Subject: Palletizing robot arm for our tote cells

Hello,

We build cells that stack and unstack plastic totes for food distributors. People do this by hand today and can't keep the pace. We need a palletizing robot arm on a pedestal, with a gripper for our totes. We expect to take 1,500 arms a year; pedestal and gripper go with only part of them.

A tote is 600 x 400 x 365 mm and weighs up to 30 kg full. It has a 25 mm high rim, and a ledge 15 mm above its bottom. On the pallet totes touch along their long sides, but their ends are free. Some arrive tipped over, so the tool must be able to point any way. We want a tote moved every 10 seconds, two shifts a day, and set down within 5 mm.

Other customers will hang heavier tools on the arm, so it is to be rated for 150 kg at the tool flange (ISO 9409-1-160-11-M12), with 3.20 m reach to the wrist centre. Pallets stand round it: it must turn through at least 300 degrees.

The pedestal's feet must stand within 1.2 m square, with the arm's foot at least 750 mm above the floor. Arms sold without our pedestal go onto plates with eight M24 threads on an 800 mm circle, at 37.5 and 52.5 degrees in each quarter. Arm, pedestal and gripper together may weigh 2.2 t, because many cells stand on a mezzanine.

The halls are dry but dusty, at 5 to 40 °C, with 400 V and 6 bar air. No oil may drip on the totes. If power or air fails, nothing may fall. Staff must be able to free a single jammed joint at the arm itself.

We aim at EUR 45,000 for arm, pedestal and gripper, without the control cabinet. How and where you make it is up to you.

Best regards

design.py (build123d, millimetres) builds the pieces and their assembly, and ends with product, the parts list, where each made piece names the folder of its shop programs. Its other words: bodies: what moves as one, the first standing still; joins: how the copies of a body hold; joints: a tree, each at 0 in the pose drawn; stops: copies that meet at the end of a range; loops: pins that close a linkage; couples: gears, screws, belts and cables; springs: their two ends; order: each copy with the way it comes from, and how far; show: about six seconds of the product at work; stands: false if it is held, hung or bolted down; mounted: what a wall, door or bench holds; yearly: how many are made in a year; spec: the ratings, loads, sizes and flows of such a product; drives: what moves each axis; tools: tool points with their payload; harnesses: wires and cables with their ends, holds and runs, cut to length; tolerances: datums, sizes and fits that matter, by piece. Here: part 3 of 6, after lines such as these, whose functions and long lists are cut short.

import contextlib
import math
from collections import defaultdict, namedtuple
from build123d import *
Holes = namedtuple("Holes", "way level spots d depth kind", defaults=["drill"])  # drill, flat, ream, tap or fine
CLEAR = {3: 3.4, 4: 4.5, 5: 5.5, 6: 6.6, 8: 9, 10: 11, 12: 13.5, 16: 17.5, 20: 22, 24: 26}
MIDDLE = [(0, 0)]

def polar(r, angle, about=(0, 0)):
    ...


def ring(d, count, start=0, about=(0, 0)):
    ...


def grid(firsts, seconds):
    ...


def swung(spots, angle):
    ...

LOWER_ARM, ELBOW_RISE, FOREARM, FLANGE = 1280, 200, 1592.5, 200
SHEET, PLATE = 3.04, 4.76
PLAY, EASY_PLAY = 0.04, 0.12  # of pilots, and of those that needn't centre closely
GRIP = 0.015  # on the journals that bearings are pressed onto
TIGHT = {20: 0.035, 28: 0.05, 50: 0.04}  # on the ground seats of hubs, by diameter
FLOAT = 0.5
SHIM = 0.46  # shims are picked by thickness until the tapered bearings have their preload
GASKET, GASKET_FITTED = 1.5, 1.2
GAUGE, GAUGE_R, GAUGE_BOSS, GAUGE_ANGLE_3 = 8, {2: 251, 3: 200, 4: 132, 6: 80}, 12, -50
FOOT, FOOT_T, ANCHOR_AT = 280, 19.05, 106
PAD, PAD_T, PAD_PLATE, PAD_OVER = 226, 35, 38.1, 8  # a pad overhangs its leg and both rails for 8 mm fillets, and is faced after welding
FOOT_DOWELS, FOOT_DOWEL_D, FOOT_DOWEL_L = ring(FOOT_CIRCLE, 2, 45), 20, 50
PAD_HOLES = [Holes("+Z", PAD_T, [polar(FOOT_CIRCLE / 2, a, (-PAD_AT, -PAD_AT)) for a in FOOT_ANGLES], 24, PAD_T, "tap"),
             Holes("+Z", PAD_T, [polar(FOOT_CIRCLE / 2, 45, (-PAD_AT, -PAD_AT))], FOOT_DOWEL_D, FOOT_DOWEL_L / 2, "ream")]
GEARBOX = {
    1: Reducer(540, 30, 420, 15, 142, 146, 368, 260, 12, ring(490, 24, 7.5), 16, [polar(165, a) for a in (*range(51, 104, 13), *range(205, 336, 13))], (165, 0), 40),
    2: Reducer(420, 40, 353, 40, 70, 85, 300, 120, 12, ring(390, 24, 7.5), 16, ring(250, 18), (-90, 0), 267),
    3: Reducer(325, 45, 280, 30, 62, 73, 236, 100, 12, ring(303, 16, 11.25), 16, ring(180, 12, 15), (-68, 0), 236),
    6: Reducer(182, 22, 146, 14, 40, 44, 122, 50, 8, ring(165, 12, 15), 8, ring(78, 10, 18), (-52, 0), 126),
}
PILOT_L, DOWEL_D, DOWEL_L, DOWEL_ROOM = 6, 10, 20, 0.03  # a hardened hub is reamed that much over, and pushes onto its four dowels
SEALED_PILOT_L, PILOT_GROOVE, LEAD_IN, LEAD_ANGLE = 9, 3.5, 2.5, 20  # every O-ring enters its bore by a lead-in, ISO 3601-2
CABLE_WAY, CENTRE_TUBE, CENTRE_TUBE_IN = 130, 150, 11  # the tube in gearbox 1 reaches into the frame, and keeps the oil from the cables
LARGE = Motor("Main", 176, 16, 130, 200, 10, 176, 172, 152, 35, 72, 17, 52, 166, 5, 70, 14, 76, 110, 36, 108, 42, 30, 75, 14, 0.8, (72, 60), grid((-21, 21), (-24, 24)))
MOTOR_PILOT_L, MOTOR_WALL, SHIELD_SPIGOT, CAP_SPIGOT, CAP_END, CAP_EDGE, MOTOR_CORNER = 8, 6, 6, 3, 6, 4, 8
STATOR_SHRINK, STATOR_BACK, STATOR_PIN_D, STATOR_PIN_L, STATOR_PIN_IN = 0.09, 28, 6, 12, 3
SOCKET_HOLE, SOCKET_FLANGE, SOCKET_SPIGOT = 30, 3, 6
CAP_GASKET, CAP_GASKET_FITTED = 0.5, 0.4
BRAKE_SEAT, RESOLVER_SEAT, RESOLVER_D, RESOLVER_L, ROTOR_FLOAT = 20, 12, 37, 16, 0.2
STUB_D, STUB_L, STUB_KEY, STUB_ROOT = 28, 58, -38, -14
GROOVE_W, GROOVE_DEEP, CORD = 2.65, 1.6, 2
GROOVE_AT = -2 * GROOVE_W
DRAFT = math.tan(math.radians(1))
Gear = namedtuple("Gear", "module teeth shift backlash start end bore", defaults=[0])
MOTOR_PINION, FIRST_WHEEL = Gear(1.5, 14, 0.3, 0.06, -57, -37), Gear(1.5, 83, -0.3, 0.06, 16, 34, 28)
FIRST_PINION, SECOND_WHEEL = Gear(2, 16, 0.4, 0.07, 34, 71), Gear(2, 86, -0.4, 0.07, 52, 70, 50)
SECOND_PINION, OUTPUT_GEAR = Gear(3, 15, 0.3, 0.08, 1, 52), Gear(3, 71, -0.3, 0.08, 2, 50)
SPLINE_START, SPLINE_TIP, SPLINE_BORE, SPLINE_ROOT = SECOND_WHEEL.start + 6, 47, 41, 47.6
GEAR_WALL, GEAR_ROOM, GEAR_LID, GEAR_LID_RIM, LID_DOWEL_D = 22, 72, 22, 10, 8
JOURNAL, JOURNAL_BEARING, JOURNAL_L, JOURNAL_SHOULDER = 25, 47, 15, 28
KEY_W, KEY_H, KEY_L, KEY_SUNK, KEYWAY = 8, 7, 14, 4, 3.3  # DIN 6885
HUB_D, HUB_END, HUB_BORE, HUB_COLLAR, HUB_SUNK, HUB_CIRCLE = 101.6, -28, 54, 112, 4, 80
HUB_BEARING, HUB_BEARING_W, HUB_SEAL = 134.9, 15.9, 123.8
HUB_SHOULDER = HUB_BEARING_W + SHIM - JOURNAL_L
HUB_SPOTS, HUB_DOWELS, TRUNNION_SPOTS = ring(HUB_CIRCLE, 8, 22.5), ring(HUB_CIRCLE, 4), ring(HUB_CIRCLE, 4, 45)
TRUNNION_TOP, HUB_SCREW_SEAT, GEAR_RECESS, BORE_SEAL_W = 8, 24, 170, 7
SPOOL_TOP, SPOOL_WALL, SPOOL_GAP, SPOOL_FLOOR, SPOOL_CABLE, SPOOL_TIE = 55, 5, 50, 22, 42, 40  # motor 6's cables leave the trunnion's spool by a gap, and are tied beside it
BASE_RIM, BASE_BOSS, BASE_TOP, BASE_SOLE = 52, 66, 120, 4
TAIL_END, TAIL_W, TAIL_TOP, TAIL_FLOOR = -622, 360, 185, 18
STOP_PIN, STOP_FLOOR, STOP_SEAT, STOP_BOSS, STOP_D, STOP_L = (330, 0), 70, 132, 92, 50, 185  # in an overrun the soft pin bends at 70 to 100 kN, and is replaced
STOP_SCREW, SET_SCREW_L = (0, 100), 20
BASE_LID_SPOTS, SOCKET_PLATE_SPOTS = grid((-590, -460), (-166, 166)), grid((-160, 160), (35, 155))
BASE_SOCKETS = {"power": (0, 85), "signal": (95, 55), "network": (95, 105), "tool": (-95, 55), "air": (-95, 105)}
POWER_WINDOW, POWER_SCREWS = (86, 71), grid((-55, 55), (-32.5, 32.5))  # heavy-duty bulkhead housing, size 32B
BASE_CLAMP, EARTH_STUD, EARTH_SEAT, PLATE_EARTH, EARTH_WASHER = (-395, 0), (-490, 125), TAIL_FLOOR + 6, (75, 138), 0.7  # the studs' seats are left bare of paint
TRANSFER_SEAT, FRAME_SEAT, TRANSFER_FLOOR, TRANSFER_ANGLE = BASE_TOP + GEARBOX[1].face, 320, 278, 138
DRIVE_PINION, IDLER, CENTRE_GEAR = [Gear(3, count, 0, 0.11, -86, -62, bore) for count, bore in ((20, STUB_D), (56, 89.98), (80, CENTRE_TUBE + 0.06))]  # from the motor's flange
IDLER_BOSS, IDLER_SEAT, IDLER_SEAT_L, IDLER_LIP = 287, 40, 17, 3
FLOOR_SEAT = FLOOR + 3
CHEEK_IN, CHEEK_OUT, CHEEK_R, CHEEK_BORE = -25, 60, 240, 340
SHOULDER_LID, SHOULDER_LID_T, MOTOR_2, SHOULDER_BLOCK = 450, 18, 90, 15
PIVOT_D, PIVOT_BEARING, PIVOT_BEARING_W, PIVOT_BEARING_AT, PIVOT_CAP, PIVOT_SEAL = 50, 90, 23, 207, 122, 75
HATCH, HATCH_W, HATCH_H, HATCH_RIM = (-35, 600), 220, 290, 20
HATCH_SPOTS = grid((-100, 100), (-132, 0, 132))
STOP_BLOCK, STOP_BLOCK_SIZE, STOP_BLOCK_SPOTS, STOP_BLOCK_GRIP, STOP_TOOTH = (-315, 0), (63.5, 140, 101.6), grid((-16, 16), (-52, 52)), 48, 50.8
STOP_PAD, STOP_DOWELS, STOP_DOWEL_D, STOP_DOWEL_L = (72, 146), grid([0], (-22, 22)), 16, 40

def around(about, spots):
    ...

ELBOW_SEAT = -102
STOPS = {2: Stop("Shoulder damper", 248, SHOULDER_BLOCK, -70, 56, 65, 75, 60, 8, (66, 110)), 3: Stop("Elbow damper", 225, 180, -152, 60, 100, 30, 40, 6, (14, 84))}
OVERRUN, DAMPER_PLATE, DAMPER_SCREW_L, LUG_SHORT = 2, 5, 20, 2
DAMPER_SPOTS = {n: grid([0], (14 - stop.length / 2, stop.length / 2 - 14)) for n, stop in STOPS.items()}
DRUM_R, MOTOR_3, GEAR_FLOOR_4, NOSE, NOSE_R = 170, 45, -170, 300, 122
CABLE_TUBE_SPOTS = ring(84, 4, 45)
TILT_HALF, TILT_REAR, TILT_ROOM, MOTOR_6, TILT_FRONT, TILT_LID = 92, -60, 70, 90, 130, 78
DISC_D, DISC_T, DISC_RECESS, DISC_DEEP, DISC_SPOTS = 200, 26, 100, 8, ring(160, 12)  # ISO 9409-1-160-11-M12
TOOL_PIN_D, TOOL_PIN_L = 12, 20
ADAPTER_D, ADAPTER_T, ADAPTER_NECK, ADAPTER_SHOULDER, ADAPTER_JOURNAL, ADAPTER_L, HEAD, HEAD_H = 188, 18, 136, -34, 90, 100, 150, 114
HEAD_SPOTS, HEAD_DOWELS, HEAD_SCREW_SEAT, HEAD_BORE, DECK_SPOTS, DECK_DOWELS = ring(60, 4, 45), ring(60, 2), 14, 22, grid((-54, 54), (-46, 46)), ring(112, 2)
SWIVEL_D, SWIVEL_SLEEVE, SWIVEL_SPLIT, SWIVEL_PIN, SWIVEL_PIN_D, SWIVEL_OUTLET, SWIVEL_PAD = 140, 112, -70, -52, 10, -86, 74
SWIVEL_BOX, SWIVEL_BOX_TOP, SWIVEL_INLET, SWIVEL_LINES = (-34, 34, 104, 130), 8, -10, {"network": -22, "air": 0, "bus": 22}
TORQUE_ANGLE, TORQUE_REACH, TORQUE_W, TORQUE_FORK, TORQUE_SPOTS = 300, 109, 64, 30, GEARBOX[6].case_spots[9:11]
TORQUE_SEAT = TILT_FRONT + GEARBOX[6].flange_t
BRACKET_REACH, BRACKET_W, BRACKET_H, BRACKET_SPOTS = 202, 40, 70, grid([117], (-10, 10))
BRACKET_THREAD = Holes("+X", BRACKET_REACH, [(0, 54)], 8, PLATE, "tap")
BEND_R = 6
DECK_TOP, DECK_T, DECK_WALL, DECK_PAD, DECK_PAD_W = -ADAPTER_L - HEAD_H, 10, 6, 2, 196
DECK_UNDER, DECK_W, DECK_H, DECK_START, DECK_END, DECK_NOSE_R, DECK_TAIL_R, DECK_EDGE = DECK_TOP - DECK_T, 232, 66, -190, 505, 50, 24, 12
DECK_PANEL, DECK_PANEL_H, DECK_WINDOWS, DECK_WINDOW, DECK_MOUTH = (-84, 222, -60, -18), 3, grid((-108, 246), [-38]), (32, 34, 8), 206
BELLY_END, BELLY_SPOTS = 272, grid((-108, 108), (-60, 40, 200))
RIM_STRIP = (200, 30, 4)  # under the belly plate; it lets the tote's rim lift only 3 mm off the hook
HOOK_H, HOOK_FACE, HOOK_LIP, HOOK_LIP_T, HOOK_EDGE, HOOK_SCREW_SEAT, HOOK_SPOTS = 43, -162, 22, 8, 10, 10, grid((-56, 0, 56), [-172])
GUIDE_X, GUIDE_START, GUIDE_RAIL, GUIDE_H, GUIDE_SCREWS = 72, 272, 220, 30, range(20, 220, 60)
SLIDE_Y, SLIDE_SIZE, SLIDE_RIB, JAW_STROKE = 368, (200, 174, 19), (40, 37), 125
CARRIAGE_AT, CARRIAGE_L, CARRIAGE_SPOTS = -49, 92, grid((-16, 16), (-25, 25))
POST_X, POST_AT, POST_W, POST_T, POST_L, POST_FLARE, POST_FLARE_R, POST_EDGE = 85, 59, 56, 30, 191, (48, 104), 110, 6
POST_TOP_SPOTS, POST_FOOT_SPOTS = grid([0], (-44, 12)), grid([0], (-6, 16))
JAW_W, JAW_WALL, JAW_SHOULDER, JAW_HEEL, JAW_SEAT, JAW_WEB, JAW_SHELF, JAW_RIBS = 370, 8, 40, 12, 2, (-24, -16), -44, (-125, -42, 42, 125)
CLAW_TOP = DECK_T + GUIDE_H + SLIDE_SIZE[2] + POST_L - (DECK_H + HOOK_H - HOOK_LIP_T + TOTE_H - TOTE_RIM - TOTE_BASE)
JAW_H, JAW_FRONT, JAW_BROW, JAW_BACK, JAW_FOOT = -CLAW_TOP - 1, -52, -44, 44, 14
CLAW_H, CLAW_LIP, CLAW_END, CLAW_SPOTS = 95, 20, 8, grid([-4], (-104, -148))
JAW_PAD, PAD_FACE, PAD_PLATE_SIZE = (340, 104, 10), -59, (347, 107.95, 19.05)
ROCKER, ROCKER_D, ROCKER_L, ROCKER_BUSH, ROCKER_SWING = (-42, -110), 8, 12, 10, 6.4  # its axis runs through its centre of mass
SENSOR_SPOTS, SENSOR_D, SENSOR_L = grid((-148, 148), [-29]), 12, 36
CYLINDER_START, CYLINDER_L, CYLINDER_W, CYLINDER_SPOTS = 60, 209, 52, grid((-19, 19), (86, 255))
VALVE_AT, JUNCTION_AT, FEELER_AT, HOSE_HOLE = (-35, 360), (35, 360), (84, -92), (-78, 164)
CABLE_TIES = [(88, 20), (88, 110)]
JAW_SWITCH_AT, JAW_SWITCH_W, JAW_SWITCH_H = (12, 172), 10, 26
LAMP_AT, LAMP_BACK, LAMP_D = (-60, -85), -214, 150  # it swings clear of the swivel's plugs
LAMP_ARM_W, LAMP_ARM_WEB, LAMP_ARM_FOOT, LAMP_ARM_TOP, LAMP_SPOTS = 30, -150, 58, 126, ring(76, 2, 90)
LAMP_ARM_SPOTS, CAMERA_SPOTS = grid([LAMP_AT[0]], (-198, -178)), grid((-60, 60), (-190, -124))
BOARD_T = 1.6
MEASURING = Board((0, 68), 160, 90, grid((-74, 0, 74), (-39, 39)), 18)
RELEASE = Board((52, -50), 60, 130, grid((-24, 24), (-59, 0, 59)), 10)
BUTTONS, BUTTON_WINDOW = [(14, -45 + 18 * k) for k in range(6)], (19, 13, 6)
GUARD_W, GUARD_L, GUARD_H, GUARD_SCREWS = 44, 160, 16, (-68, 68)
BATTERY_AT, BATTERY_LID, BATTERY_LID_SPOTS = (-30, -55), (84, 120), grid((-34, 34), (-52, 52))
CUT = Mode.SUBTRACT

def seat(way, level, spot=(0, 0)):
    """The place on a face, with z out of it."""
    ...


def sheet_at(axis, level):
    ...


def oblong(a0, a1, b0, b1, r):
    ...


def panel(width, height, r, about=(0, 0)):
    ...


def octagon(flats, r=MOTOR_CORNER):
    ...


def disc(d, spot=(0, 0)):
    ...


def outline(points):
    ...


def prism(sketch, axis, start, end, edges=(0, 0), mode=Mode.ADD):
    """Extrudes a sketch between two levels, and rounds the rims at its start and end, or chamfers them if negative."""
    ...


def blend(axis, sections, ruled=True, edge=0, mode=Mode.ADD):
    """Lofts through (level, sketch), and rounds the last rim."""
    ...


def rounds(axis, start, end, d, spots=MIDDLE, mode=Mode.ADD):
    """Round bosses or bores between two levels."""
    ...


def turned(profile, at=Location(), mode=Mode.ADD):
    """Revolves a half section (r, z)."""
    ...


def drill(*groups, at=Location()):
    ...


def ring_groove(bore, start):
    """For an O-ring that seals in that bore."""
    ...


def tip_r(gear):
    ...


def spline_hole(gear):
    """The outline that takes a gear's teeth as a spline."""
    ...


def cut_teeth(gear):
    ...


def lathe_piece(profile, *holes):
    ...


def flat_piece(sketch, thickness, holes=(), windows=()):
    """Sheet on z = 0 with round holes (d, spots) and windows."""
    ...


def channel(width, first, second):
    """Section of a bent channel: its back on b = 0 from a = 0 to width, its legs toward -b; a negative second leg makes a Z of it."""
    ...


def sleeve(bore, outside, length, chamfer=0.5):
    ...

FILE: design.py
def make_top_pad():
    with BuildPart() as pad:
        prism(panel(PAD, PAD, 12), "Z", 0, PAD_T)
        drill(*PAD_HOLES)
    return pad.part


def make_base_cover():
    return flat_piece(oblong(TAIL_END - 60, -443, -TAIL_W / 2, TAIL_W / 2, 8), SHEET, [(CLEAR[6], BASE_LID_SPOTS)])


ROUND_SOCKETS, POWER_SOCKET_SPOTS = [spot for name, spot in BASE_SOCKETS.items() if name != "power"], around(BASE_SOCKETS["power"], POWER_SCREWS)
SOCKET_PLATE_HOLES = [Holes("+Z", PLATE, ROUND_SOCKETS, 20, PLATE, "fine"), Holes("+Z", PLATE, POWER_SOCKET_SPOTS, 5, PLATE, "tap"), Holes("+Z", PLATE, [PLATE_EARTH], 6, PLATE, "tap")]


def make_socket_plate():
    return flat_piece(oblong(-172, 172, 20, 172, 8), PLATE, [(CLEAR[6], SOCKET_PLATE_SPOTS), *[(h.d, h.spots) for h in SOCKET_PLATE_HOLES]], [panel(*POWER_WINDOW, 3, BASE_SOCKETS["power"])])


STOP_PIN_PROFILE = [(0, 0), ((STOP_D - PLAY) / 2, 0, -2), ((STOP_D - PLAY) / 2, STOP_L, -3), (0, STOP_L)]
STOP_BLOCK_HOLES = [Holes("-Z", 0, STOP_BLOCK_SPOTS, CLEAR[12], STOP_BLOCK_GRIP), Holes("-Z", 0, STOP_DOWELS, STOP_DOWEL_D, STOP_DOWEL_L / 2 + 1, "ream")]


def make_stop_pin():
    return lathe_piece(STOP_PIN_PROFILE)


def block(size, *holes):
    with BuildPart() as piece:
        Box(*size, align=(Align.CENTER, Align.CENTER, Align.MIN))
        drill(*holes)
    return piece.part


def make_stop_block():
    width, length, height = STOP_BLOCK_SIZE
    half = [(length / 2, 0), (length / 2, STOP_BLOCK_GRIP), (STOP_TOOTH / 2, STOP_BLOCK_GRIP), (STOP_TOOTH / 2, height)]
    with BuildPart() as stop:
        prism(outline(half + [(-a, b) for a, b in reversed(half)]), "X", -width / 2, width / 2)
        drill(*STOP_BLOCK_HOLES)
    return stop.part


# ================================================================ the hatch with its boards; z points into the frame
STANDOFF_SPOTS = around(MEASURING.at, MEASURING.spots) + around(RELEASE.at, RELEASE.spots)
GUARD_AT = (RELEASE.at[0] + BUTTONS[0][0], RELEASE.at[1])
GUARD_SPOTS = [(0, b) for b in GUARD_SCREWS]
HATCH_SCREW = (-58, 50)  # shuts the hole through which the boards' room is tested for leaks
HATCH_THREADS = [Holes("+Z", SHEET, around(GUARD_AT, GUARD_SPOTS) + around(BATTERY_AT, BATTERY_LID_SPOTS), 3, SHEET, "tap"), Holes("+Z", SHEET, [HATCH_SCREW], 6, SHEET, "tap")]
BATTERY_SPOTS = [(0, -36), (0, 36)]
GUARD_WINDOW, BATTERY_WINDOW = (26, 118, 12), (58, 92, 5)
# name: outline, screws, window; the buttons are pressed through the membrane
GASKETS = {
    "Hatch gasket": ((HATCH_W, HATCH_H, 12), (CLEAR[6], HATCH_SPOTS), (HATCH_W - 2 * HATCH_RIM, HATCH_H - 2 * HATCH_RIM, 10)),
    "Battery gasket": ((*BATTERY_LID, 8), (CLEAR[3], BATTERY_LID_SPOTS), BATTERY_WINDOW),
    "Button membrane": ((GUARD_W, GUARD_L, GUARD_W / 2 - 1), (CLEAR[3], GUARD_SPOTS), None),
}


def make_hatch():
    holes = [(CLEAR[6], HATCH_SPOTS), (4.2, STANDOFF_SPOTS), *[(threads.d, threads.spots) for threads in HATCH_THREADS]]
    windows = [panel(*BUTTON_WINDOW, spot) for spot in around(RELEASE.at, BUTTONS)]
    return flat_piece(panel(HATCH_W, HATCH_H, 12), SHEET, holes, [panel(*BATTERY_WINDOW, BATTERY_AT), *windows])


def make_gasket(name):
    size, holes, window = GASKETS[name]
    return flat_piece(panel(*size), GASKET, [holes], [panel(*window)] if window else [])


def make_battery_lid():
    return flat_piece(panel(*BATTERY_LID, 8), SHEET, [(CLEAR[3], BATTERY_LID_SPOTS), (CLEAR[4], BATTERY_SPOTS)])


def make_button_guard():
    return flat_piece(panel(GUARD_W, GUARD_L, GUARD_W / 2 - 1), GUARD_H, [(CLEAR[3], GUARD_SPOTS)], [panel(*GUARD_WINDOW)])


def make_board(board):
    return flat_piece(panel(board.width, board.height, 2), BOARD_T, [(3.2, board.spots)])


# ================================================================ motors
def cap_top(m):
    return m.length + m.shield + m.cap


def flats_at(m, z):
    return m.flats - 2 * DRAFT * (z - m.flange_t)


def stator_start(m):
    return MOTOR_WALL + m.bearing_w + 10


def stator_middle(m):
    return (stator_start(m) + m.length - STATOR_BACK) / 2


def socket_seat(m):
    return round(flats_at(m, m.length) / 2) + 1


def socket_spot(m):
    return (0, m.cap - CAP_EDGE - m.socket[1] / 2)


def tie_spots(m):
    return ring(m.tie_circle, 4, 22.5)


def brake_spots(m):
    return ring(m.brake - 11, 3, 60)


def lead_hole(m):
    return (m.stator / 2 - 6, 0)


def motor_bores(m):
    """(diameter, start, end): lip seal, bearing, room for the windings, stator."""
    seat_end = MOTOR_WALL + m.bearing_w
    return [(m.seal, -MOTOR_PILOT_L, MOTOR_WALL), (m.bearing, MOTOR_WALL, seat_end), (m.stator - 8, seat_end, stator_start(m)), (m.stator, stator_start(m), m.length)]


def motor_holes(m):
    return [Holes("-Z", 0, ring(m.circle, 4, 45), CLEAR[m.screw], m.flange_t), Holes("+Z", m.length, tie_spots(m), m.tie, 12, "tap"),
            *[Holes(way, side * m.flats / 2, [(0, stator_middle(m))], STATOR_PIN_D, (m.flats - m.stator) / 2 + 1, "ream") for way, side in (("+Y", 1), ("-Y", -1))]]


def motor_body(m, stock=0):
    with BuildPart() as body:
        side_at = lambda z: m.side + 2 * DRAFT * (m.flange_t - z)
        blend("Z", [(z, panel(side_at(z), side_at(z), side_at(z) / 2 - m.circle / 8 ** 0.5)) for z in (-stock, m.flange_t)])
        blend("Z", [(z, octagon(flats_at(m, z) - 0.5)) for z in (m.flange_t, m.length + stock)])
        turned([(0, -MOTOR_PILOT_L - stock), ((m.pilot - PLAY) / 2 + stock, -MOTOR_PILOT_L - stock, -1), ((m.pilot - PLAY) / 2 + 1.2 * stock, 0), (0, 0)])
    return body.part


def make_motor_housing(m):
    with BuildPart() as housing:
        add(motor_body(m))
        for d, start, end in motor_bores(m):
            rounds("Z", start, end, d, mode=CUT)
        ring_groove(m.pilot, GROOVE_AT)
        drill(*motor_holes(m))
    return housing.part

def shield_holes(m):
    face = m.shield - CAP_GASKET_FITTED
    return [Holes("+Z", face, tie_spots(m), CLEAR[m.tie], face), Holes("+Z", m.shield + CAP_SPIGOT, brake_spots(m), 4, 10.5, "tap"), Holes("+Z", m.shield + CAP_SPIGOT, [lead_hole(m)], 9, m.shield + CAP_SPIGOT + SHIELD_SPIGOT)]


def shield_profile(m):
    r, face, top, floor = (m.stator - PLAY) / 2, m.shield - CAP_GASKET_FITTED, m.shield + CAP_SPIGOT, m.bearing_w + ROTOR_FLOAT - SHIELD_SPIGOT
    return [(m.seal / 2, floor), (m.bearing / 2, floor), (m.bearing / 2, -SHIELD_SPIGOT, -0.5), (r, -SHIELD_SPIGOT, -1), (r, 0), (m.flats * 0.55, 0), (m.flats * 0.55, face), (r, face), (r, top, -0.5), (m.seal / 2, top)]


def make_motor_shield(m):
    with BuildPart() as shield:
        turned(shield_profile(m))
        prism(octagon(round(flats_at(m, m.length))), "Z", -SHIELD_SPIGOT, m.shield + CAP_SPIGOT, mode=Mode.INTERSECT)
        drill(*shield_holes(m))
    return shield.part


def cap_gasket_holes(m):
    return [(m.stator + FLOAT, MIDDLE), (CLEAR[m.tie], tie_spots(m))]


def make_cap_gasket(m):
    return flat_piece(octagon(round(flats_at(m, m.length))), CAP_GASKET, cap_gasket_holes(m))


def tie_seat(m):
    return m.tie_l - 10 - m.shield


def cap_holes(m):
    wall = socket_seat(m) - m.stator / 2 + 3
    return [Holes("+Z", m.cap, tie_spots(m), 2 * m.tie, m.cap - tie_seat(m), "flat"), Holes("+Z", tie_seat(m), tie_spots(m), CLEAR[m.tie], tie_seat(m)),
            Holes("+X", socket_seat(m), [socket_spot(m)], SOCKET_HOLE, wall, "flat"), Holes("+X", socket_seat(m), around(socket_spot(m), m.socket_spots), 4, wall, "tap")]


def cap_casting(m, stock=0):
    flats, ceiling, boss, pad = round(flats_at(m, m.length)), m.cap - CAP_END, (m.tie_circle - m.stator) / 2 + 1.5, m.socket[0] / 2
    with BuildPart() as cap:
        blend("Z", [(z, octagon(flats - 2 * DRAFT * z)) for z in (-stock, m.cap)], edge=CAP_EDGE)
        blend("Z", [(z, oblong(flats / 2 - 5, socket_seat(m) + 1 + grow, -pad - grow, pad + grow, 1)) for z, grow in ((-stock, 1.4), (m.cap - CAP_EDGE, 0))])  # pad for the socket
        with BuildPart(mode=CUT):
            blend("Z", [(z, octagon(flats - 2 * CAP_END - 2 * DRAFT * z)) for z in (-5, ceiling)], edge=3)
            turned([(0, ceiling - RESOLVER_L - 2), (22, ceiling - RESOLVER_L - 2), (22.5, ceiling), (0, ceiling)], mode=CUT)
            blend("Z", [(z, oblong(m.stator / 2 - grow, flats / 2, -pad - 12, pad + 12, 1)) for z, grow in ((-5, -1.5), (ceiling, 1.5))], mode=CUT)
            for spot in tie_spots(m):
                turned([(0, -5), (boss, -5), (boss + 1, ceiling), (0, ceiling)], seat("+Z", 0, spot), CUT)
        turned([(0, 0), (RESOLVER_D / 2, 0), (RESOLVER_D / 2 - stock, ceiling - 2 - stock), (0, ceiling - 2 - stock)], mode=CUT)
        if not stock:
            rounds("Z", 0, CAP_SPIGOT + 0.5, m.stator, mode=CUT)
            prism(panel(m.flats, 2 * m.cap, 1, socket_spot(m)), "X", socket_seat(m), m.flats, mode=CUT)
    return cap.part


def make_motor_cap(m):
    with BuildPart() as cap:
        add(cap_casting(m))
        drill(*cap_holes(m))
    return cap.part


def tight(d):
    return d + TIGHT[d]


def resolver_at(m):
    return cap_top(m) - CAP_END - 2 - RESOLVER_L


def shaft_profile(m, s=0):
    """s: left on the journals and seats for grinding."""
    journal = (m.journal + GRIP) / 2
    if m is LARGE:
        nose = [(0, -STUB_L), (tight(STUB_D) / 2 + s, -STUB_L, -1 - s), (tight(STUB_D) / 2 + s, STUB_ROOT), (journal + s, STUB_ROOT, -1 - s)]
    else:
        nose = [(0, MOTOR_PINION.start), (tip_r(MOTOR_PINION), MOTOR_PINION.start), (tip_r(MOTOR_PINION), -14), (journal + s, -12)]
    front, back, tail = MOTOR_WALL + m.bearing_w, m.length - SHIELD_SPIGOT, resolver_at(m)
    core, brake, resolver = [d / 2 + s for d in (m.core, tight(BRAKE_SEAT), RESOLVER_SEAT - PLAY)]
    return [*nose, (journal + s, front), (core, front, -0.5 - s), (core, back, -0.5 - s), (journal + s, back), (journal + s, m.length + m.shield + CAP_SPIGOT + 1, -1 - s),
            (brake, m.length + m.shield + CAP_SPIGOT + 1), (brake, tail, -0.5 - s), (resolver, tail), (resolver, tail + RESOLVER_L - 1, -0.5 - s), (0, tail + RESOLVER_L - 1)]


NECK_D, NECK_L = 18, 21  # the hob runs out here


def keyseat(d, z):
    prism(panel(KEY_W, KEY_L, KEY_W / 2 - 0.01, (0, z)), "X", d / 2 - KEY_SUNK, d, mode=CUT)


def make_motor_shaft(m):
    with BuildPart() as shaft:
        turned(shaft_profile(m))
        if m is LARGE:
            keyseat(STUB_D, STUB_KEY)
        else:
            turned(sleeve(NECK_D, 40, NECK_L, 0), Pos(0, 0, MOTOR_PINION.end), CUT)
            cut_teeth(MOTOR_PINION)
    return shaft.part


# ================================================================ gears of axes 1, 4 and 5; s is left for grinding
def keyway(d, start, end):
    prism(outline([(0, -KEY_W / 2), (d / 2 + KEYWAY, -KEY_W / 2), (d / 2 + KEYWAY, KEY_W / 2), (0, KEY_W / 2)]), "Z", start, end, mode=CUT)


def middle(gear):
    return (gear.start + gear.end) / 2


def pinion_profile(pinion, wheel, s=0):
    (journal, shoulder, seat_r), end = [d / 2 + s for d in (JOURNAL + GRIP, tight(JOURNAL_SHOULDER), tight(wheel.bore))], GEAR_ROOM + JOURNAL_L
    spline = [(seat_r, wheel.start), (seat_r, SPLINE_START - FLOAT, -0.5 - s), (SPLINE_TIP / 2, SPLINE_START - FLOAT), (SPLINE_TIP / 2, wheel.end, -0.5), (shoulder, wheel.end)]
    behind = spline if wheel is SECOND_WHEEL else [(shoulder, pinion.end)]
    return [(0, -JOURNAL_L), (journal, -JOURNAL_L, -1), (journal, 0), (shoulder, 0, -0.3), (shoulder, pinion.start), (tip_r(pinion), pinion.start), (tip_r(pinion), pinion.end), *behind,
            (shoulder, GEAR_ROOM, -0.3), (journal, GEAR_ROOM), (journal, end, -1), (0, end)]


def make_pinion_shaft(pinion, wheel):
    with BuildPart() as shaft:
        turned(pinion_profile(pinion, wheel))
        if wheel is SECOND_WHEEL:
            cut_teeth(pinion._replace(end=wheel.end))
        else:
            keyseat(wheel.bore, middle(wheel))
            cut_teeth(pinion)
    return shaft.part


def wheel_profile(gear, s=0):
    return [(gear.bore / 2 - s, gear.start, -0.6), (tip_r(gear), gear.start), (tip_r(gear), gear.end), (gear.bore / 2 - s, gear.end, -0.6)]


def make_first_wheel():
    gear = FIRST_WHEEL
    with BuildPart() as wheel:
        turned(wheel_profile(gear))
        keyway(gear.bore, gear.start, gear.end)
        cut_teeth(gear)
    return wheel.part


def second_wheel_profile(s=0):
    gear = SECOND_WHEEL
    return [*wheel_profile(gear, s)[:3], (SPLINE_BORE / 2, gear.end, -0.3), (SPLINE_BORE / 2, SPLINE_START), (gear.bore / 2 - s, SPLINE_START)]


def second_wheel_spline():
    return (spline_hole(SECOND_PINION) & disc(SPLINE_ROOT)).face()


def make_second_wheel():
    with BuildPart() as wheel:
        turned(second_wheel_profile())
        prism(second_wheel_spline(), "Z", SPLINE_START, SECOND_WHEEL.end, mode=CUT)
        cut_teeth(SECOND_WHEEL)
    return wheel.part


def drive_pinion_profile(s=0):
    gear = DRIVE_PINION
    return [*wheel_profile(gear, s)[:3], (22, gear.end, 2), (22, STUB_ROOT, -1), (gear.bore / 2 - s, STUB_ROOT, -0.6)]


def make_drive_pinion():
    with BuildPart() as pinion:
        turned(drive_pinion_profile())
        keyway(STUB_D, DRIVE_PINION.start, STUB_ROOT)
        cut_teeth(DRIVE_PINION)
    return pinion.part


def idler_profile(s=0):
    lip = IDLER.end - IDLER_LIP
    return [*wheel_profile(IDLER, s)[:3], (41, IDLER.end, -0.5), (41, lip), (IDLER.bore / 2 - s, lip)]


def make_idler():
    with BuildPart() as idler:
        turned(idler_profile())
        cut_teeth(IDLER)
    return idler.part


def idler_pin_profile(s=0):
    """From its boss; the head lies close under the frame, so the pin can't work out."""
    foot, journal, top = (IDLER_SEAT + 0.05) / 2 + s, (PIVOT_D + GRIP) / 2 + s, FRAME_SEAT - IDLER_BOSS - FLOAT
    return [(0, 1 - IDLER_SEAT_L), (foot, 1 - IDLER_SEAT_L, -1 - s), (foot, FLOAT), (journal, FLOAT, -0.5 - s), (journal, PIVOT_BEARING_W), (28, PIVOT_BEARING_W), (28, top, -1), (0, top)]


def make_idler_pin():
    return lathe_piece(idler_pin_profile())


def hub_outline(s):
    return [(HUB_BORE / 2, HUB_END, -1), (HUB_D / 2 + s, HUB_END, -1), (HUB_D / 2 + s, HUB_SHOULDER), (HUB_COLLAR / 2, HUB_SHOULDER)]


def output_gear_profile(s=0):
    gear = OUTPUT_GEAR
    return [*hub_outline(s), (HUB_COLLAR / 2, gear.start), (tip_r(gear), gear.start), (tip_r(gear), gear.end),
            (GEAR_RECESS / 2, gear.end, -1), (GEAR_RECESS / 2, HUB_SCREW_SEAT, 6), (HUB_BORE / 2, HUB_SCREW_SEAT, -0.5)]


OUTPUT_GEAR_HOLES = [Holes("+Z", HUB_SCREW_SEAT, HUB_SPOTS, CLEAR[10], HUB_SCREW_SEAT - HUB_END), Holes("-Z", HUB_END, HUB_DOWELS, DOWEL_D + DOWEL_ROOM, 12, "ream")]


def make_output_gear():
    with BuildPart() as gear:
        turned(output_gear_profile())
        drill(*OUTPUT_GEAR_HOLES)
        cut_teeth(OUTPUT_GEAR)
    return gear.part


SPOOL_BORE = HUB_COLLAR - 2 * SPOOL_WALL
TRUNNION = [*hub_outline(0), (HUB_COLLAR / 2, SPOOL_TOP, -1), (SPOOL_BORE / 2, SPOOL_TOP, -1), (SPOOL_BORE / 2, TRUNNION_TOP, 1), (HUB_BORE / 2, TRUNNION_TOP, 4)]
SPOOL_HOLES = Holes("+X", HUB_COLLAR / 2, grid([0], (SPOOL_CABLE - 8, SPOOL_CABLE + 8)), 5, SPOOL_WALL + 1)
SPOOL_TIE_AT = Rot(0, 0, SPOOL_TIE)
TRUNNION_HOLES = Holes("+Z", TRUNNION_TOP, TRUNNION_SPOTS, CLEAR[10], TRUNNION_TOP - HUB_END)
CABLE_TUBE_L, CABLE_TUBE_D, CABLE_TUBE_BORE, CABLE_TUBE_GROOVE = 90, 40, 34, -12
CABLE_TUBE_HOLES = Holes("+Z", 8, CABLE_TUBE_SPOTS, CLEAR[6], 8)
DISC = [(GEARBOX[6].pilot / 2, 0, -0.5), (DISC_D / 2, 0, -1), (DISC_D / 2, DISC_T, -1), (DISC_RECESS / 2, DISC_T, -1), (DISC_RECESS / 2, DISC_T - DISC_DEEP), (GEARBOX[6].pilot / 2, DISC_T - DISC_DEEP)]
DISC_DOWEL, DISC_SCREW_SEAT = 3, 9.5
DISC_HOLES = [Holes("+Z", DISC_T, DISC_SPOTS[:DISC_DOWEL] + DISC_SPOTS[DISC_DOWEL + 1:], 12, DISC_T, "tap"), Holes("+Z", DISC_T, [DISC_SPOTS[DISC_DOWEL]], TOOL_PIN_D, 15, "ream"),
              Holes("+Z", DISC_T - DISC_DEEP, GEARBOX[6].out_spots, 14, DISC_T - DISC_DEEP - DISC_SCREW_SEAT, "flat"), Holes("+Z", DISC_SCREW_SEAT, GEARBOX[6].out_spots, CLEAR[8], DISC_SCREW_SEAT),
              Holes("-Z", 0, [GEARBOX[6].dowel], DOWEL_D, 11, "ream")]


def make_hub_shim():
    return flat_piece(disc(HUB_COLLAR), SHIM, [(HUB_D + 0.4, MIDDLE)])


def make_shaft_shim():
    return flat_piece(disc(JOURNAL_BEARING - 0.4), SHIM, [(JOURNAL_BEARING - 8, MIDDLE)])


def spool_gap():
    return panel(38, SPOOL_GAP, 11, (SPOOL_BORE / 2, 0))


def make_trunnion():
    with BuildPart() as trunnion:
        turned(TRUNNION)
        prism(spool_gap(), "Z", SPOOL_FLOOR, SPOOL_TOP, mode=CUT)
        drill(TRUNNION_HOLES)
        drill(SPOOL_HOLES, at=SPOOL_TIE_AT)
    return trunnion.part


def cable_tube_profile(s=0):
    """An O-ring seals its spigot in the cover, and a lip seal in the output gear runs on its ground journal."""
    bore, journal, spigot = CABLE_TUBE_BORE / 2, CABLE_TUBE_D / 2 + s, (HUB_BORE - PLAY) / 2
    return [(bore, -CABLE_TUBE_L, 1.5), (journal, -CABLE_TUBE_L, -1 - s), (journal, -GEAR_LID), (spigot, -GEAR_LID, -1), (spigot, 0), (50, 0), (50, 8, -1), (bore, 8, 12)]


def make_cable_tube():
    with BuildPart() as tube:
        turned(cable_tube_profile())
        ring_groove(HUB_BORE, CABLE_TUBE_GROOVE)
        drill(CABLE_TUBE_HOLES)
    return tube.part


def make_tool_disc():
    return lathe_piece(DISC, *DISC_HOLES)


# ================================================================ gripper
ADAPTER = [(HEAD_BORE / 2, -ADAPTER_L), ((ADAPTER_JOURNAL - EASY_PLAY) / 2, -ADAPTER_L, -1), ((ADAPTER_JOURNAL - EASY_PLAY) / 2, ADAPTER_SHOULDER, 1.5), (ADAPTER_NECK / 2, ADAPTER_SHOULDER, -1),
           (ADAPTER_NECK / 2, -ADAPTER_T, 1.5), (ADAPTER_D / 2, -ADAPTER_T, -1), (ADAPTER_D / 2, 0, -1), ((DISC_RECESS - PLAY) / 2, 0), ((DISC_RECESS - PLAY) / 2, PILOT_L, -1), (HEAD_BORE / 2, PILOT_L)]
ADAPTER_HOLES = [Holes("+Z", 0, ring(160, 6, 30), CLEAR[12], ADAPTER_T), Holes("+Z", 0, [(80, 0)], TOOL_PIN_D, TOOL_PIN_L / 2, "ream"), Holes("-Z", -ADAPTER_L, HEAD_SPOTS, 12, 26, "tap"),
                 Holes("-Z", -ADAPTER_L, HEAD_DOWELS, DOWEL_D, 11, "ream")]


def on_head(spots):
    return [(a, z - DECK_TOP) for a, z in spots]


HEAD_HOLES = [Holes("+Z", HEAD_H, HEAD_SPOTS, CLEAR[12], HEAD_H), Holes("+Z", HEAD_H, MIDDLE, HEAD_BORE, HEAD_H, "flat"), Holes("+Z", HEAD_H, HEAD_DOWELS, DOWEL_D, DOWEL_L / 2, "ream"),
              Holes("-Z", 0, HEAD_SPOTS, 20, HEAD_SCREW_SEAT, "flat"), Holes("-Z", 0, DECK_SPOTS, 12, 24, "tap"), Holes("-Z", 0, DECK_DOWELS, DOWEL_D, 14, "ream"),
              Holes("-X", -HEAD / 2, on_head(CAMERA_SPOTS), 6, 14, "tap"), Holes("-Y", -HEAD / 2, on_head(LAMP_ARM_SPOTS), 6, 13, "tap")]
RAIL_SPOTS = grid((-GUIDE_X, GUIDE_X), [GUIDE_START + y for y in GUIDE_SCREWS])
UNIT_SPOTS = [(0, -50), (0, 80)]
DECK_HOLES = [Holes("+Z", 0, spots, d, DECK_T, *kind) for d, spots, *kind in (
    (DOWEL_D, DECK_DOWELS, "ream"), (CLEAR[12], DECK_SPOTS), (CLEAR[8], CYLINDER_SPOTS), (32, [HOSE_HOLE], "flat"), (16.5, [FEELER_AT, JAW_SWITCH_AT]),
    (CLEAR[6], RAIL_SPOTS + around(VALVE_AT, UNIT_SPOTS) + around(JUNCTION_AT, UNIT_SPOTS) + [spot for tie in CABLE_TIES for spot in around(tie, [(-5, 0), (5, 0)])]))]
DECK_THREADS = [Holes("-Z", -DECK_H, HOOK_SPOTS, 8, 22, "tap"), Holes("-Z", -DECK_H, BELLY_SPOTS, 5, 11, "tap")]
HOOK_HOLES = [Holes("-Z", 0, HOOK_SPOTS, 14, HOOK_SCREW_SEAT, "flat"), Holes("-Z", HOOK_SCREW_SEAT, HOOK_SPOTS, CLEAR[8], HOOK_H - HOOK_SCREW_SEAT)]
SLIDE_SCREWS = [spot for x in (-GUIDE_X, GUIDE_X) for spot in around((x, CARRIAGE_AT), CARRIAGE_SPOTS)]
POST_SCREWS, JAW_SCREWS = [[spot for x in (-POST_X, POST_X) for spot in around((x, y), spots)] for y, spots in ((POST_AT, POST_TOP_SPOTS), (0, POST_FOOT_SPOTS))]
CYLINDER_AXIS = (0, -CYLINDER_W / 2)
SLIDE_HOLES = [Holes("-Z", 0, SLIDE_SCREWS, CLEAR[5], SLIDE_SIZE[2]), Holes("-Z", 0, POST_SCREWS, CLEAR[10], SLIDE_SIZE[2]),
               Holes("-Y", -SLIDE_SIZE[1] / 2, [(0, SLIDE_SIZE[2] + GUIDE_H + CYLINDER_AXIS[1])], 14, 27, "fine")]
POST_HOLES = [Holes("+Z", POST_L, POST_TOP_SPOTS, 10, 20, "tap"), Holes("-Z", 0, POST_FOOT_SPOTS, 10, 24, "tap")]
JAW_CHEEK, JAW_SIDES = JAW_WALL + JAW_SEAT, (("+X", 1), ("-X", -1))
JAW_SCREW_SEAT, JAW_SCREW_PAD = -JAW_CHEEK - JAW_SEAT, 26
JAW_HOLES = [Holes("+Z", 0, JAW_SCREWS, CLEAR[10], -JAW_SCREW_SEAT), Holes("-Y", JAW_WEB[0], SENSOR_SPOTS, SENSOR_D, JAW_WALL, "fine"),
             *[Holes(way, side * JAW_W / 2, spots, d, JAW_CHEEK, kind) for way, side in JAW_SIDES for spots, d, kind in ((CLAW_SPOTS, 6, "tap"), ([ROCKER], ROCKER_BUSH, "ream"))]]
PAD_PLATE_FACE = PAD_FACE + JAW_PAD[2]
PAD_PLATE_HOLES = [Holes(way, side * PAD_PLATE_SIZE[0] / 2, [(0, ROCKER[0] - PAD_PLATE_FACE)], 6, 14, "tap") for way, side in JAW_SIDES]
CLAW_HOLES = [(d, [(y, z - CLAW_TOP + PLATE) for y, z in spots]) for d, spots in ((CLEAR[6], CLAW_SPOTS), (15, [ROCKER]))]  # along, depth
CLAW_W, CLAW_START = JAW_W + 2 * PLATE, PAD_FACE - CLAW_LIP
LAMP_ARM_L = -LAMP_BACK - HEAD / 2
LAMP_ARM_HOLES = [[(CLEAR[6], [(0, LAMP_AT[1] + z - LAMP_ARM_WEB + PLATE) for _, z in LAMP_SPOTS])], [(CLEAR[6], [(0, LAMP_ARM_WEB - z) for _, z in LAMP_ARM_SPOTS])]]


def make_tool_adapter():
    return lathe_piece(ADAPTER, *ADAPTER_HOLES)


def make_head_block():
    return block((HEAD, HEAD, HEAD_H), *HEAD_HOLES)


def angle_piece(foot, leg, width, reach):
    """Plate bent up once: the foot lies on z = 0, and the leg, drawn as (y, z), has its outer face at x = reach."""
    outer = BEND_R + PLATE
    bend = outline([(reach - outer, 0), (reach, 0, outer), (reach, outer), (reach - PLATE, outer), (reach - PLATE, PLATE, BEND_R), (reach - outer, PLATE)])
    with BuildPart() as piece:
        prism(foot, "Z", 0, PLATE)
        prism(bend, "Y", -width / 2, width / 2)
        prism(leg, "X", reach - PLATE, reach)
    return piece.part


def both_sides(half):
    """An outline from its right half."""
    return outline(half + [(-a, *rest) for a, *rest in reversed(half)])


def torque_arm_form():
    outer, half, pin, slot = BEND_R + PLATE, TORQUE_W / 2, FLANGE - SWIVEL_PIN - TORQUE_SEAT, SWIVEL_PIN_D / 2 + 0.2
    foot = outline([(69, -half), (TORQUE_REACH - outer, -half), (TORQUE_REACH - outer, half), (69, half)]) - disc(GEARBOX[6].body + 0.4) - [disc(CLEAR[8], spot) for spot in swung(TORQUE_SPOTS, -TORQUE_ANGLE)]
    leg = both_sides([(half, outer), (half, 24, 10), (TORQUE_FORK / 2, 56, 20), (TORQUE_FORK / 2, pin + 10, 3), (slot, pin + 10, -2), (slot, pin - 9, 3)])
    return foot.face(), leg, TORQUE_W, TORQUE_REACH


def hose_bracket_form():
    outer, half = BEND_R + PLATE, BRACKET_W / 2
    foot = outline([(SWIVEL_BOX[2], -half, 4), (BRACKET_REACH - outer, -half), (BRACKET_REACH - outer, half), (SWIVEL_BOX[2], half, 4)]) - [disc(CLEAR[6], spot) for spot in BRACKET_SPOTS]
    leg = both_sides([(half, outer), (half, BRACKET_H, 14)]) - disc(BRACKET_THREAD.d, BRACKET_THREAD.spots[0])
    return foot.face(), leg.face(), BRACKET_W, BRACKET_REACH


def make_torque_arm():
    return angle_piece(*torque_arm_form())


def make_hose_bracket():
    return angle_piece(*hose_bracket_form())


def deck_plan(less=0):
    half = DECK_W / 2 - less
    return both_sides([(half, DECK_START + less, DECK_NOSE_R - less), (half, DECK_END - less, DECK_TAIL_R - less)])


def deck_casting(stock=0):
    """An upturned tray with a round nose; the slide runs out of its tail."""
    ceiling = DECK_PAD - DECK_T
    with BuildPart() as deck:
        prism(deck_plan(), "Z", -DECK_H - stock, -DECK_PAD, (0, DECK_EDGE))
        prism(deck_plan(DECK_EDGE + 2), "Z", -DECK_PAD, stock)
        for side in (-1, 1):
            prism(oblong(*DECK_PANEL, 6), "X", side * DECK_W / 2, side * (DECK_W / 2 + DECK_PANEL_H), (0, -2))
        with BuildPart(mode=CUT):
            prism(deck_plan(DECK_WALL), "Z", -DECK_H - 9, ceiling, (0, DECK_EDGE - DECK_WALL))
            prism(oblong(-DECK_MOUTH / 2, DECK_MOUTH / 2, -DECK_H - 20, ceiling, 3), "Y", DECK_END - 2 * DECK_TAIL_R, DECK_END + 1)
            prism(oblong(-DECK_PAD_W / 2, DECK_PAD_W / 2, FEELER_AT[1] - 34, GUIDE_START + GUIDE_RAIL + 10, 30), "Z", -DECK_T - stock, ceiling, mode=CUT)
            for x, y in HOOK_SPOTS:
                prism(oblong(x - 10, x + 10, DECK_START - 10, y + 10, 9), "Z", -DECK_H - 9, ceiling, mode=CUT)
            for x, y in BELLY_SPOTS:
                prism(panel(28, 14, 6, (x + math.copysign(8, x), y)), "Z", -DECK_H - 9, ceiling, mode=CUT)
        for spot in DECK_WINDOWS:
            for side in (-1, 1):
                prism(panel(*DECK_WINDOW, spot), "X", side * DECK_PAD_W / 2, side * DECK_W / 2, mode=CUT)
    return deck.part


def make_deck():
    with BuildPart() as deck:
        add(deck_casting())
        drill(*DECK_HOLES, *DECK_THREADS)
    return deck.part


def deck_between(start, end):
    return (deck_plan() & both_sides([(DECK_W, start), (DECK_W, end)])).face()


def make_belly_plate():
    return flat_piece(deck_between(HOOK_FACE + 1, BELLY_END), SHEET, [(CLEAR[5], BELLY_SPOTS), (16.5, [FEELER_AT])])


def make_rim_strip():
    width, length, thickness = RIM_STRIP
    return flat_piece(panel(width, length, 4, (0, HOOK_FACE + 2 + length / 2)), thickness)


def make_fixed_hook():
    """It rounds the deck's nose off below."""
    with BuildPart() as hook:
        prism(deck_plan(), "Z", 0, HOOK_H, (HOOK_EDGE, 0))
        side = [(DECK_START - 1, -1), (HOOK_FACE + HOOK_LIP, -1), (HOOK_FACE + HOOK_LIP, HOOK_LIP_T), (HOOK_FACE, HOOK_LIP_T), (HOOK_FACE, HOOK_H + 1), (DECK_START - 1, HOOK_H + 1)]
        prism(outline(side), "X", -DECK_W, DECK_W, mode=Mode.INTERSECT)
        drill(*HOOK_HOLES)
    return hook.part


def make_slide():
    width, length, thickness = SLIDE_SIZE
    with BuildPart() as slide:
        prism(both_sides([(width / 2, 0), (width / 2, thickness), (SLIDE_RIB[0] / 2, thickness), (SLIDE_RIB[0] / 2, SLIDE_RIB[1])]), "Y", -length / 2, length / 2)
        drill(*SLIDE_HOLES)
    return slide.part


def post_side(over=0):
    half, (out, high) = POST_W / 2, POST_FLARE
    return outline([(-half, -over), (half, -over), (half, POST_L + over), (-half - out, POST_L + over), (-half - out, POST_L - 16, 12), (-half, POST_L - high + 25, POST_FLARE_R)])


def make_jaw_post():
    with BuildPart() as post:
        prism(post_side(), "X", -POST_T / 2, POST_T / 2)
        fillet(post.edges().filter_by(Axis.X, reverse=True).filter_by_position(Axis.Z, 1, POST_L - 1), POST_EDGE)
        drill(*POST_HOLES)
    return post.part


def jaw_casting(stock=0):
    half, (front, back) = JAW_W / 2 - JAW_SEAT, JAW_WEB
    face = lambda less: both_sides([(half - less, less - JAW_H, JAW_HEEL - less), (half - less, -JAW_SEAT - less, JAW_SHOULDER - less)])
    side = [(JAW_FRONT, -JAW_H - 1), (JAW_FOOT, -JAW_H - 1), (JAW_BACK, -70, 80), (JAW_BACK, 0), (JAW_BROW, 0), (JAW_FRONT, -70, 80)]
    with BuildPart() as jaw:
        prism(face(0), "Y", JAW_FRONT - 1, JAW_BACK + 1)
        prism(outline(side), "X", -JAW_W, JAW_W, mode=Mode.INTERSECT)
        with BuildPart(mode=CUT):  # rooms of the sensors and the pad
            prism(face(JAW_WALL), "Y", JAW_FRONT - 1, front, (0, 2))
            prism(both_sides([(JAW_W, JAW_SHELF - JAW_WALL), (JAW_W, JAW_SHELF)]), "Y", JAW_FRONT - 1, front, mode=CUT)
        with BuildPart(mode=CUT):  # the back is open below, for the driver
            prism(both_sides([(half - JAW_WALL, -JAW_H - 20, 5), (half - JAW_WALL, -JAW_CHEEK, JAW_SHOULDER - JAW_WALL)]), "Y", back, JAW_BACK + 1, (2, 0))
            for x in JAW_RIBS:
                prism(outline([(back - 1, 0), (JAW_BACK - 2, 0), (back - 1, JAW_WALL - JAW_H)]), "X", x - 3, x + 3, mode=CUT)
        for sign in (-1, 1):  # seats of the posts, their screws and the claw
            prism(oblong(sign * POST_X - JAW_SCREW_PAD / 2, sign * POST_X + JAW_SCREW_PAD / 2, back - 4, POST_W / 2, 3), "Z", JAW_SCREW_SEAT - stock, -JAW_CHEEK)
            prism(panel(POST_T + 6, POST_W + 6, 6, (sign * POST_X, 0)), "Z", -JAW_SEAT, stock)
            prism(outline([(JAW_FRONT, JAW_HEEL + 2 - JAW_H), (CLAW_END, JAW_HEEL + 2 - JAW_H), (CLAW_END, CLAW_TOP + CLAW_H), (JAW_FRONT, CLAW_TOP + CLAW_H)]), "X", sign * half, sign * (JAW_W / 2 + stock))
    return jaw.part


def make_jaw():
    with BuildPart() as jaw:
        add(jaw_casting())
        drill(*JAW_HOLES)
    return jaw.part


def bent_strip(width, legs, start, end, first_holes, second_holes):
    """A channel or Z along y. A leg's holes are (d, spots), each spot (along, depth from the leg's heel)."""
    with BuildPart() as piece:
        prism(outline(channel(width, *legs)), "Y", start, end)
        for d, spots in first_holes:
            rounds("X", 0, PLATE, d, [(y, -depth) for y, depth in spots], CUT)
        for d, spots in second_holes:
            rounds("X", width - PLATE, width, d, [(y, -depth if legs[1] > 0 else depth - PLATE) for y, depth in spots], CUT)
    return piece.part


CLAW_FORM = (CLAW_W, (CLAW_H, CLAW_H), CLAW_START, CLAW_END, CLAW_HOLES, CLAW_HOLES)
LAMP_ARM_FORM = (LAMP_ARM_L, (LAMP_ARM_TOP, -LAMP_ARM_FOOT), -LAMP_ARM_W / 2, LAMP_ARM_W / 2, *LAMP_ARM_HOLES)


def make_claw():
    """A stirrup: its blade carries the tote, and its cheeks keep it from sliding aside."""
    return bent_strip(*CLAW_FORM)


def make_lamp_arm():
    return bent_strip(*LAMP_ARM_FORM)


def make_pad_plate():
    return block(PAD_PLATE_SIZE, *PAD_PLATE_HOLES)


def make_jaw_pad():
    return flat_piece(panel(JAW_PAD[1], JAW_PAD[0], 8), JAW_PAD[2])


# ================================================================ bought parts
def hexagon(flats):
    return outline(ring(flats / math.cos(math.pi / 6), 6))


def make_screw(d, length):
    """ISO 4762."""
    head, key = {3: (5.5, 2.5), 4: (7, 3), 5: (8.5, 4), 6: (10, 5), 8: (13, 6), 10: (16, 8), 12: (18, 10), 16: (24, 14), 20: (30, 17)}[d]
    with BuildPart() as screw:
        turned([(0, -length), (d / 2, -length, -0.4), (d / 2, 0), (head / 2, 0), (head / 2, d, -d / 10), (0, d)])
        prism(hexagon(key), "Z", 0.45 * d, d, mode=CUT)
    return screw.part


def make_set_screw():
    with BuildPart() as screw:
        turned([(0, -SET_SCREW_L), (5, -SET_SCREW_L, -0.6), (5, 0), (0, 0)])
        prism(hexagon(5), "Z", -6, 0, mode=CUT)
    return screw.part


def make_foot_bolt():
    with BuildPart() as bolt:
        prism(hexagon(36), "Z", 0, 15)
        turned([(0, -100), (12, -100, -0.6), (12, 0), (0, 0)])
    return bolt.part


def make_anchor():
    """Stud, washer and nut; what lies in the floor is left off"""
    with BuildPart() as anchor:
        turned([(0, -FOOT_T), (10, -FOOT_T), (10, 0), (18.5, 0), (18.5, 3), (10, 3), (10, 52, -1.5), (0, 52)])
        prism(hexagon(30), "Z", 3, 21)
    return anchor.part


def make_ring(bore, outside, length, chamfer=0.5):
    return lathe_piece(sleeve(bore, outside, length, chamfer))


def make_dowel(d, length):
    return lathe_piece([(0, 0), (d / 2, 0, -d / 10), (d / 2, length, -d / 10), (0, length)])


def make_key():
    with BuildPart() as key:
        prism(panel(KEY_W, KEY_L, KEY_W / 2 - 0.01), "X", -KEY_SUNK, KEY_H - KEY_SUNK)
    return key.part


# Beside a pilot or a round dowel, the second locator is a diamond pin.
DIAMOND_PINS = {"Diamond pin": (DOWEL_D, DOWEL_L), "Cover diamond pin": (LID_DOWEL_D, DOWEL_L), "Tool diamond pin": (TOOL_PIN_D, TOOL_PIN_L), "Foot diamond pin": (FOOT_DOWEL_D, FOOT_DOWEL_L)}
DIAMOND_GRIP = 0.03  # on its shank


def make_diamond_pin(d, length):
    """Its free half bears only across y, so that its distance along x from the other locator needn't be close."""
    land, reach = polar((d - PLAY / 2) / 2, 80)  # its narrow lands are flat
    with BuildPart() as pin:
        add(make_dowel(d + DIAMOND_GRIP, length))
        prism(disc(2 * d) - both_sides([(land, -reach), (0.35 * d, 0), (land, reach)]), "Z", length / 2, length, mode=CUT)
    return pin.part


def make_tapered_ring(bore, outside, width, inner):
    """The cone with its rollers, or the cup, out of which it lifts toward +z."""
    small, large = [bore / 2 + (outside - bore) * share + (0 if inner else 0.03) for share in (0.26, 0.4)]
    rim = bore / 2 if inner else outside / 2
    return lathe_piece([(small, 0), (large, width), (rim, width, -0.6), (rim, 0, -0.6)])


def make_bearing_ring(bore, outside, width, inner):
    """The outer ring carries the rolling elements, drawn as a rib in the inner ring's track; tapered ones come apart"""
    r, deep, gap = bore / 2 + (outside - bore) * 0.17, (outside - bore) * 0.04, 0 if inner else 0.03
    track = [(r + gap, 0), (r + gap, 0.3 * width + gap), (r - deep + gap, 0.3 * width + gap), (r - deep + gap, 0.7 * width - gap), (r + gap, 0.7 * width - gap), (r + gap, width)]
    rim = bore / 2 if inner else outside / 2
    return lathe_piece([*track, (rim, width, -0.6), (rim, 0, -0.6)])


def make_lip_seal(shaft, outside, width):
    """Drawn as fitted, without its spring and the oversize of its case"""
    r = shaft / 2
    return lathe_piece([(r + 1.5, 0), (outside / 2, 0, -0.5), (outside / 2, width, -0.5), (r + 1.5, width), (r, width / 2 + 0.5), (r, width / 2 - 0.5)])


def make_sealing_cap():
    r = HUB_BORE / 2
    return lathe_piece([(0, 5), (r - 2, 5), (r - 2, 0), (r, 0, -0.5), (r, BORE_SEAL_W, -0.5), (0, BORE_SEAL_W)])


def make_v_ring():
    """It holds by being stretched onto its seat, and is drawn as fitted"""
    r, face = HUB_COLLAR / 2, HUB_BEARING_W - JOURNAL_L
    return lathe_piece([(r, 3), (r + 3, 3), (r + 8, face), (r + 9, face + 1), (r + 4, 4), (r + 7, 4), (r + 7, TRUNNION_TOP - 1), (r, TRUNNION_TOP - 1)])

def make_grease_nipple():
    with BuildPart() as nipple:
        turned([(0, -5), (3, -5), (3, 3), (2, 5), (3.25, 8, 1.5), (1.5, 10), (0, 10)])
        prism(hexagon(7), "Z", 0, 3)
    return nipple.part


def make_o_ring(bore):
    with BuildPart() as o_ring:
        Torus(bore / 2 - GROOVE_DEEP + CORD / 2, CORD / 2)
    return o_ring.part


def make_oil_plug():
    with BuildPart() as plug:
        turned([(0, -10), (8, -10, -0.6), (8, 0), (10.5, 0), (10.5, 4, -1), (0, 4)])
        prism(hexagon(8), "Z", -3, 4, mode=CUT)
    return plug.part


def make_damper(n):
    """A polyurethane block, bonded to the steel plate on which its screws bear."""
    stop = STOPS[n]
    with BuildPart() as damper:
        prism(panel(stop.across, stop.length, 5), "Z", 0, stop.thick, (0, 3))
        rounds("Z", 0, DAMPER_PLATE, CLEAR[stop.screw], DAMPER_SPOTS[n], CUT)
        rounds("Z", DAMPER_PLATE, stop.thick, stop.screw + 7, DAMPER_SPOTS[n], CUT)
    return damper.part


def main_bearing(box):
    """Inner and outer radius, width, and where the two begin."""
    width = round((box.nose + box.spigot) * 0.2)
    return box.carrier / 2 - 5, box.carrier / 2 + round((box.body - box.carrier) * 0.27), width, (4 - box.spigot, box.nose - 10 - width)


RIBS_TOP = 80
RING_PLUGS = [Holes(way, GEARBOX[1].flange / 2 - 2, [(0, z)], 16, 14, "fine") for way, z in (("+X", 52), ("+Y", 16))]


def make_gearbox_case(n):
    box = GEARBOX[n]
    inner, outer, width, (first, second) = main_bearing(box)
    pilot = (box.body - PLAY) / 2
    with BuildPart() as case:
        turned([(outer, -box.spigot), (pilot, -box.spigot, -1), (pilot, 0), (box.flange / 2, 0), (box.flange / 2, RIBS_TOP if n == 1 else box.flange_t, -8 if n == 1 else -0.5),
                (box.body / 2, RIBS_TOP + 14 if n == 1 else box.flange_t), (box.body / 2, box.nose, -1), (outer, box.nose), (outer, second), (inner + 7, second), (inner + 7, first + width), (outer, first + width)])
        rounds("Z", 0, box.flange_t, CLEAR[box.screw], box.case_spots + [(0, GAUGE_R[6])] * (n == 6), CUT)
        if n != 1:
            ring_groove(box.body, GROOVE_AT)
        else:  # sealed in itself
            pocket = Solid.extrude(sheet_at("Z", box.flange_t) * oblong(229, 300, -16, 16, 15), (0, 0, RIBS_TOP))
            add([Rot(0, 0, math.degrees(math.atan2(y, x))) * pocket for x, y in box.case_spots], mode=CUT)
            drill(*RING_PLUGS, *[Holes(plug.way, plug.level + 3, plug.spots, 24, 3, "flat") for plug in RING_PLUGS])
    return case.part


def carrier_threads(box):
    return Holes("+Z", box.face, box.out_spots, box.out_screw, box.out_screw * 2.25, "tap")


MOTOR_TO_SEAT = {2: MOTOR_2 - CHEEK_IN, 3: MOTOR_3 - ELBOW_SEAT, 6: TILT_FRONT - MOTOR_6}
INPUT_END = {2: 104, 3: 146, 6: 67}
SUN = Gear(3, 14, 0, 0.05, 0, 24)


def make_gearbox_carrier(n):
    """With its cranks and cycloid discs, which aren't drawn"""
    box = GEARBOX[n]
    inner, _, width, (first, second) = main_bearing(box)
    r, bore, top = box.carrier / 2, CABLE_WAY / 2 if n == 1 else 0, box.face + (SEALED_PILOT_L if n == 1 else PILOT_L)
    with BuildPart() as carrier:
        turned([(bore, first - 3, 8 * (n == 1)), (r, first - 3), (r, first - 0.03), (inner - 0.03, first - 0.03), (inner - 0.03, second + width + 0.03), (r, second + width + 0.03), (r, box.face),
                ((box.pilot - PLAY) / 2, box.face), ((box.pilot - PLAY) / 2, top, -1), (bore, top)])
        if n == 1:
            turned(sleeve(CABLE_WAY, CENTRE_TUBE - PLAY, FRAME_SEAT + CENTRE_TUBE_IN - TRANSFER_SEAT, 1), Pos(0, 0, box.face))
            ring_groove(CENTRE_TUBE, FRAME_SEAT - BASE_TOP - GROOVE_AT)
            ring_groove(box.pilot, box.face + PILOT_GROOVE)
        else:
            rounds("Z", first - 3, INPUT_END[n] + 3 - MOTOR_TO_SEAT[n], 40 if n == 6 else 50, mode=CUT)
        drill(carrier_threads(box), Holes("+Z", box.face, [box.dowel], DOWEL_D, DOWEL_L / 2, "flat"))
    return carrier.part


def make_gearbox_bearing(n):
    inner, outer, width, _ = main_bearing(GEARBOX[n])
    return make_ring(2 * inner, 2 * outer, width)


def make_gearbox_seal(n):
    return make_lip_seal(GEARBOX[n].carrier, 2 * main_bearing(GEARBOX[n])[1], 7)


def make_gearbox_input(n):
    end = -INPUT_END[n]
    with BuildPart() as gear:
        if n == 6:
            rounds("Z", end, MOTOR_PINION.end, 38)
            prism(spline_hole(MOTOR_PINION), "Z", MOTOR_PINION.start, MOTOR_PINION.end, mode=CUT)
        else:
            turned([(0, end), (tip_r(SUN), end), (tip_r(SUN), end + SUN.end), (16, end + SUN.end), (16, -STUB_L - 12), (22, -STUB_L - 6), (22, STUB_ROOT), (STUB_D / 2, STUB_ROOT, -0.6), (STUB_D / 2, -STUB_L - 1), (0, -STUB_L - 1)])
            keyway(STUB_D, -STUB_L, STUB_ROOT)
            cut_teeth(SUN._replace(start=end, end=end + SUN.end))
    return gear.part


def make_centre_gear():
    """The input of gearbox 1, which runs in that unit's bearings."""
    gear, foot = CENTRE_GEAR, TRANSFER_SEAT + SEALED_PILOT_L + 0.03 - FLOOR_SEAT
    with BuildPart() as wheel:
        turned([(gear.bore / 2, foot), (90, foot), (90, gear.start), *wheel_profile(gear)[1:]])
        cut_teeth(gear)
    return wheel.part
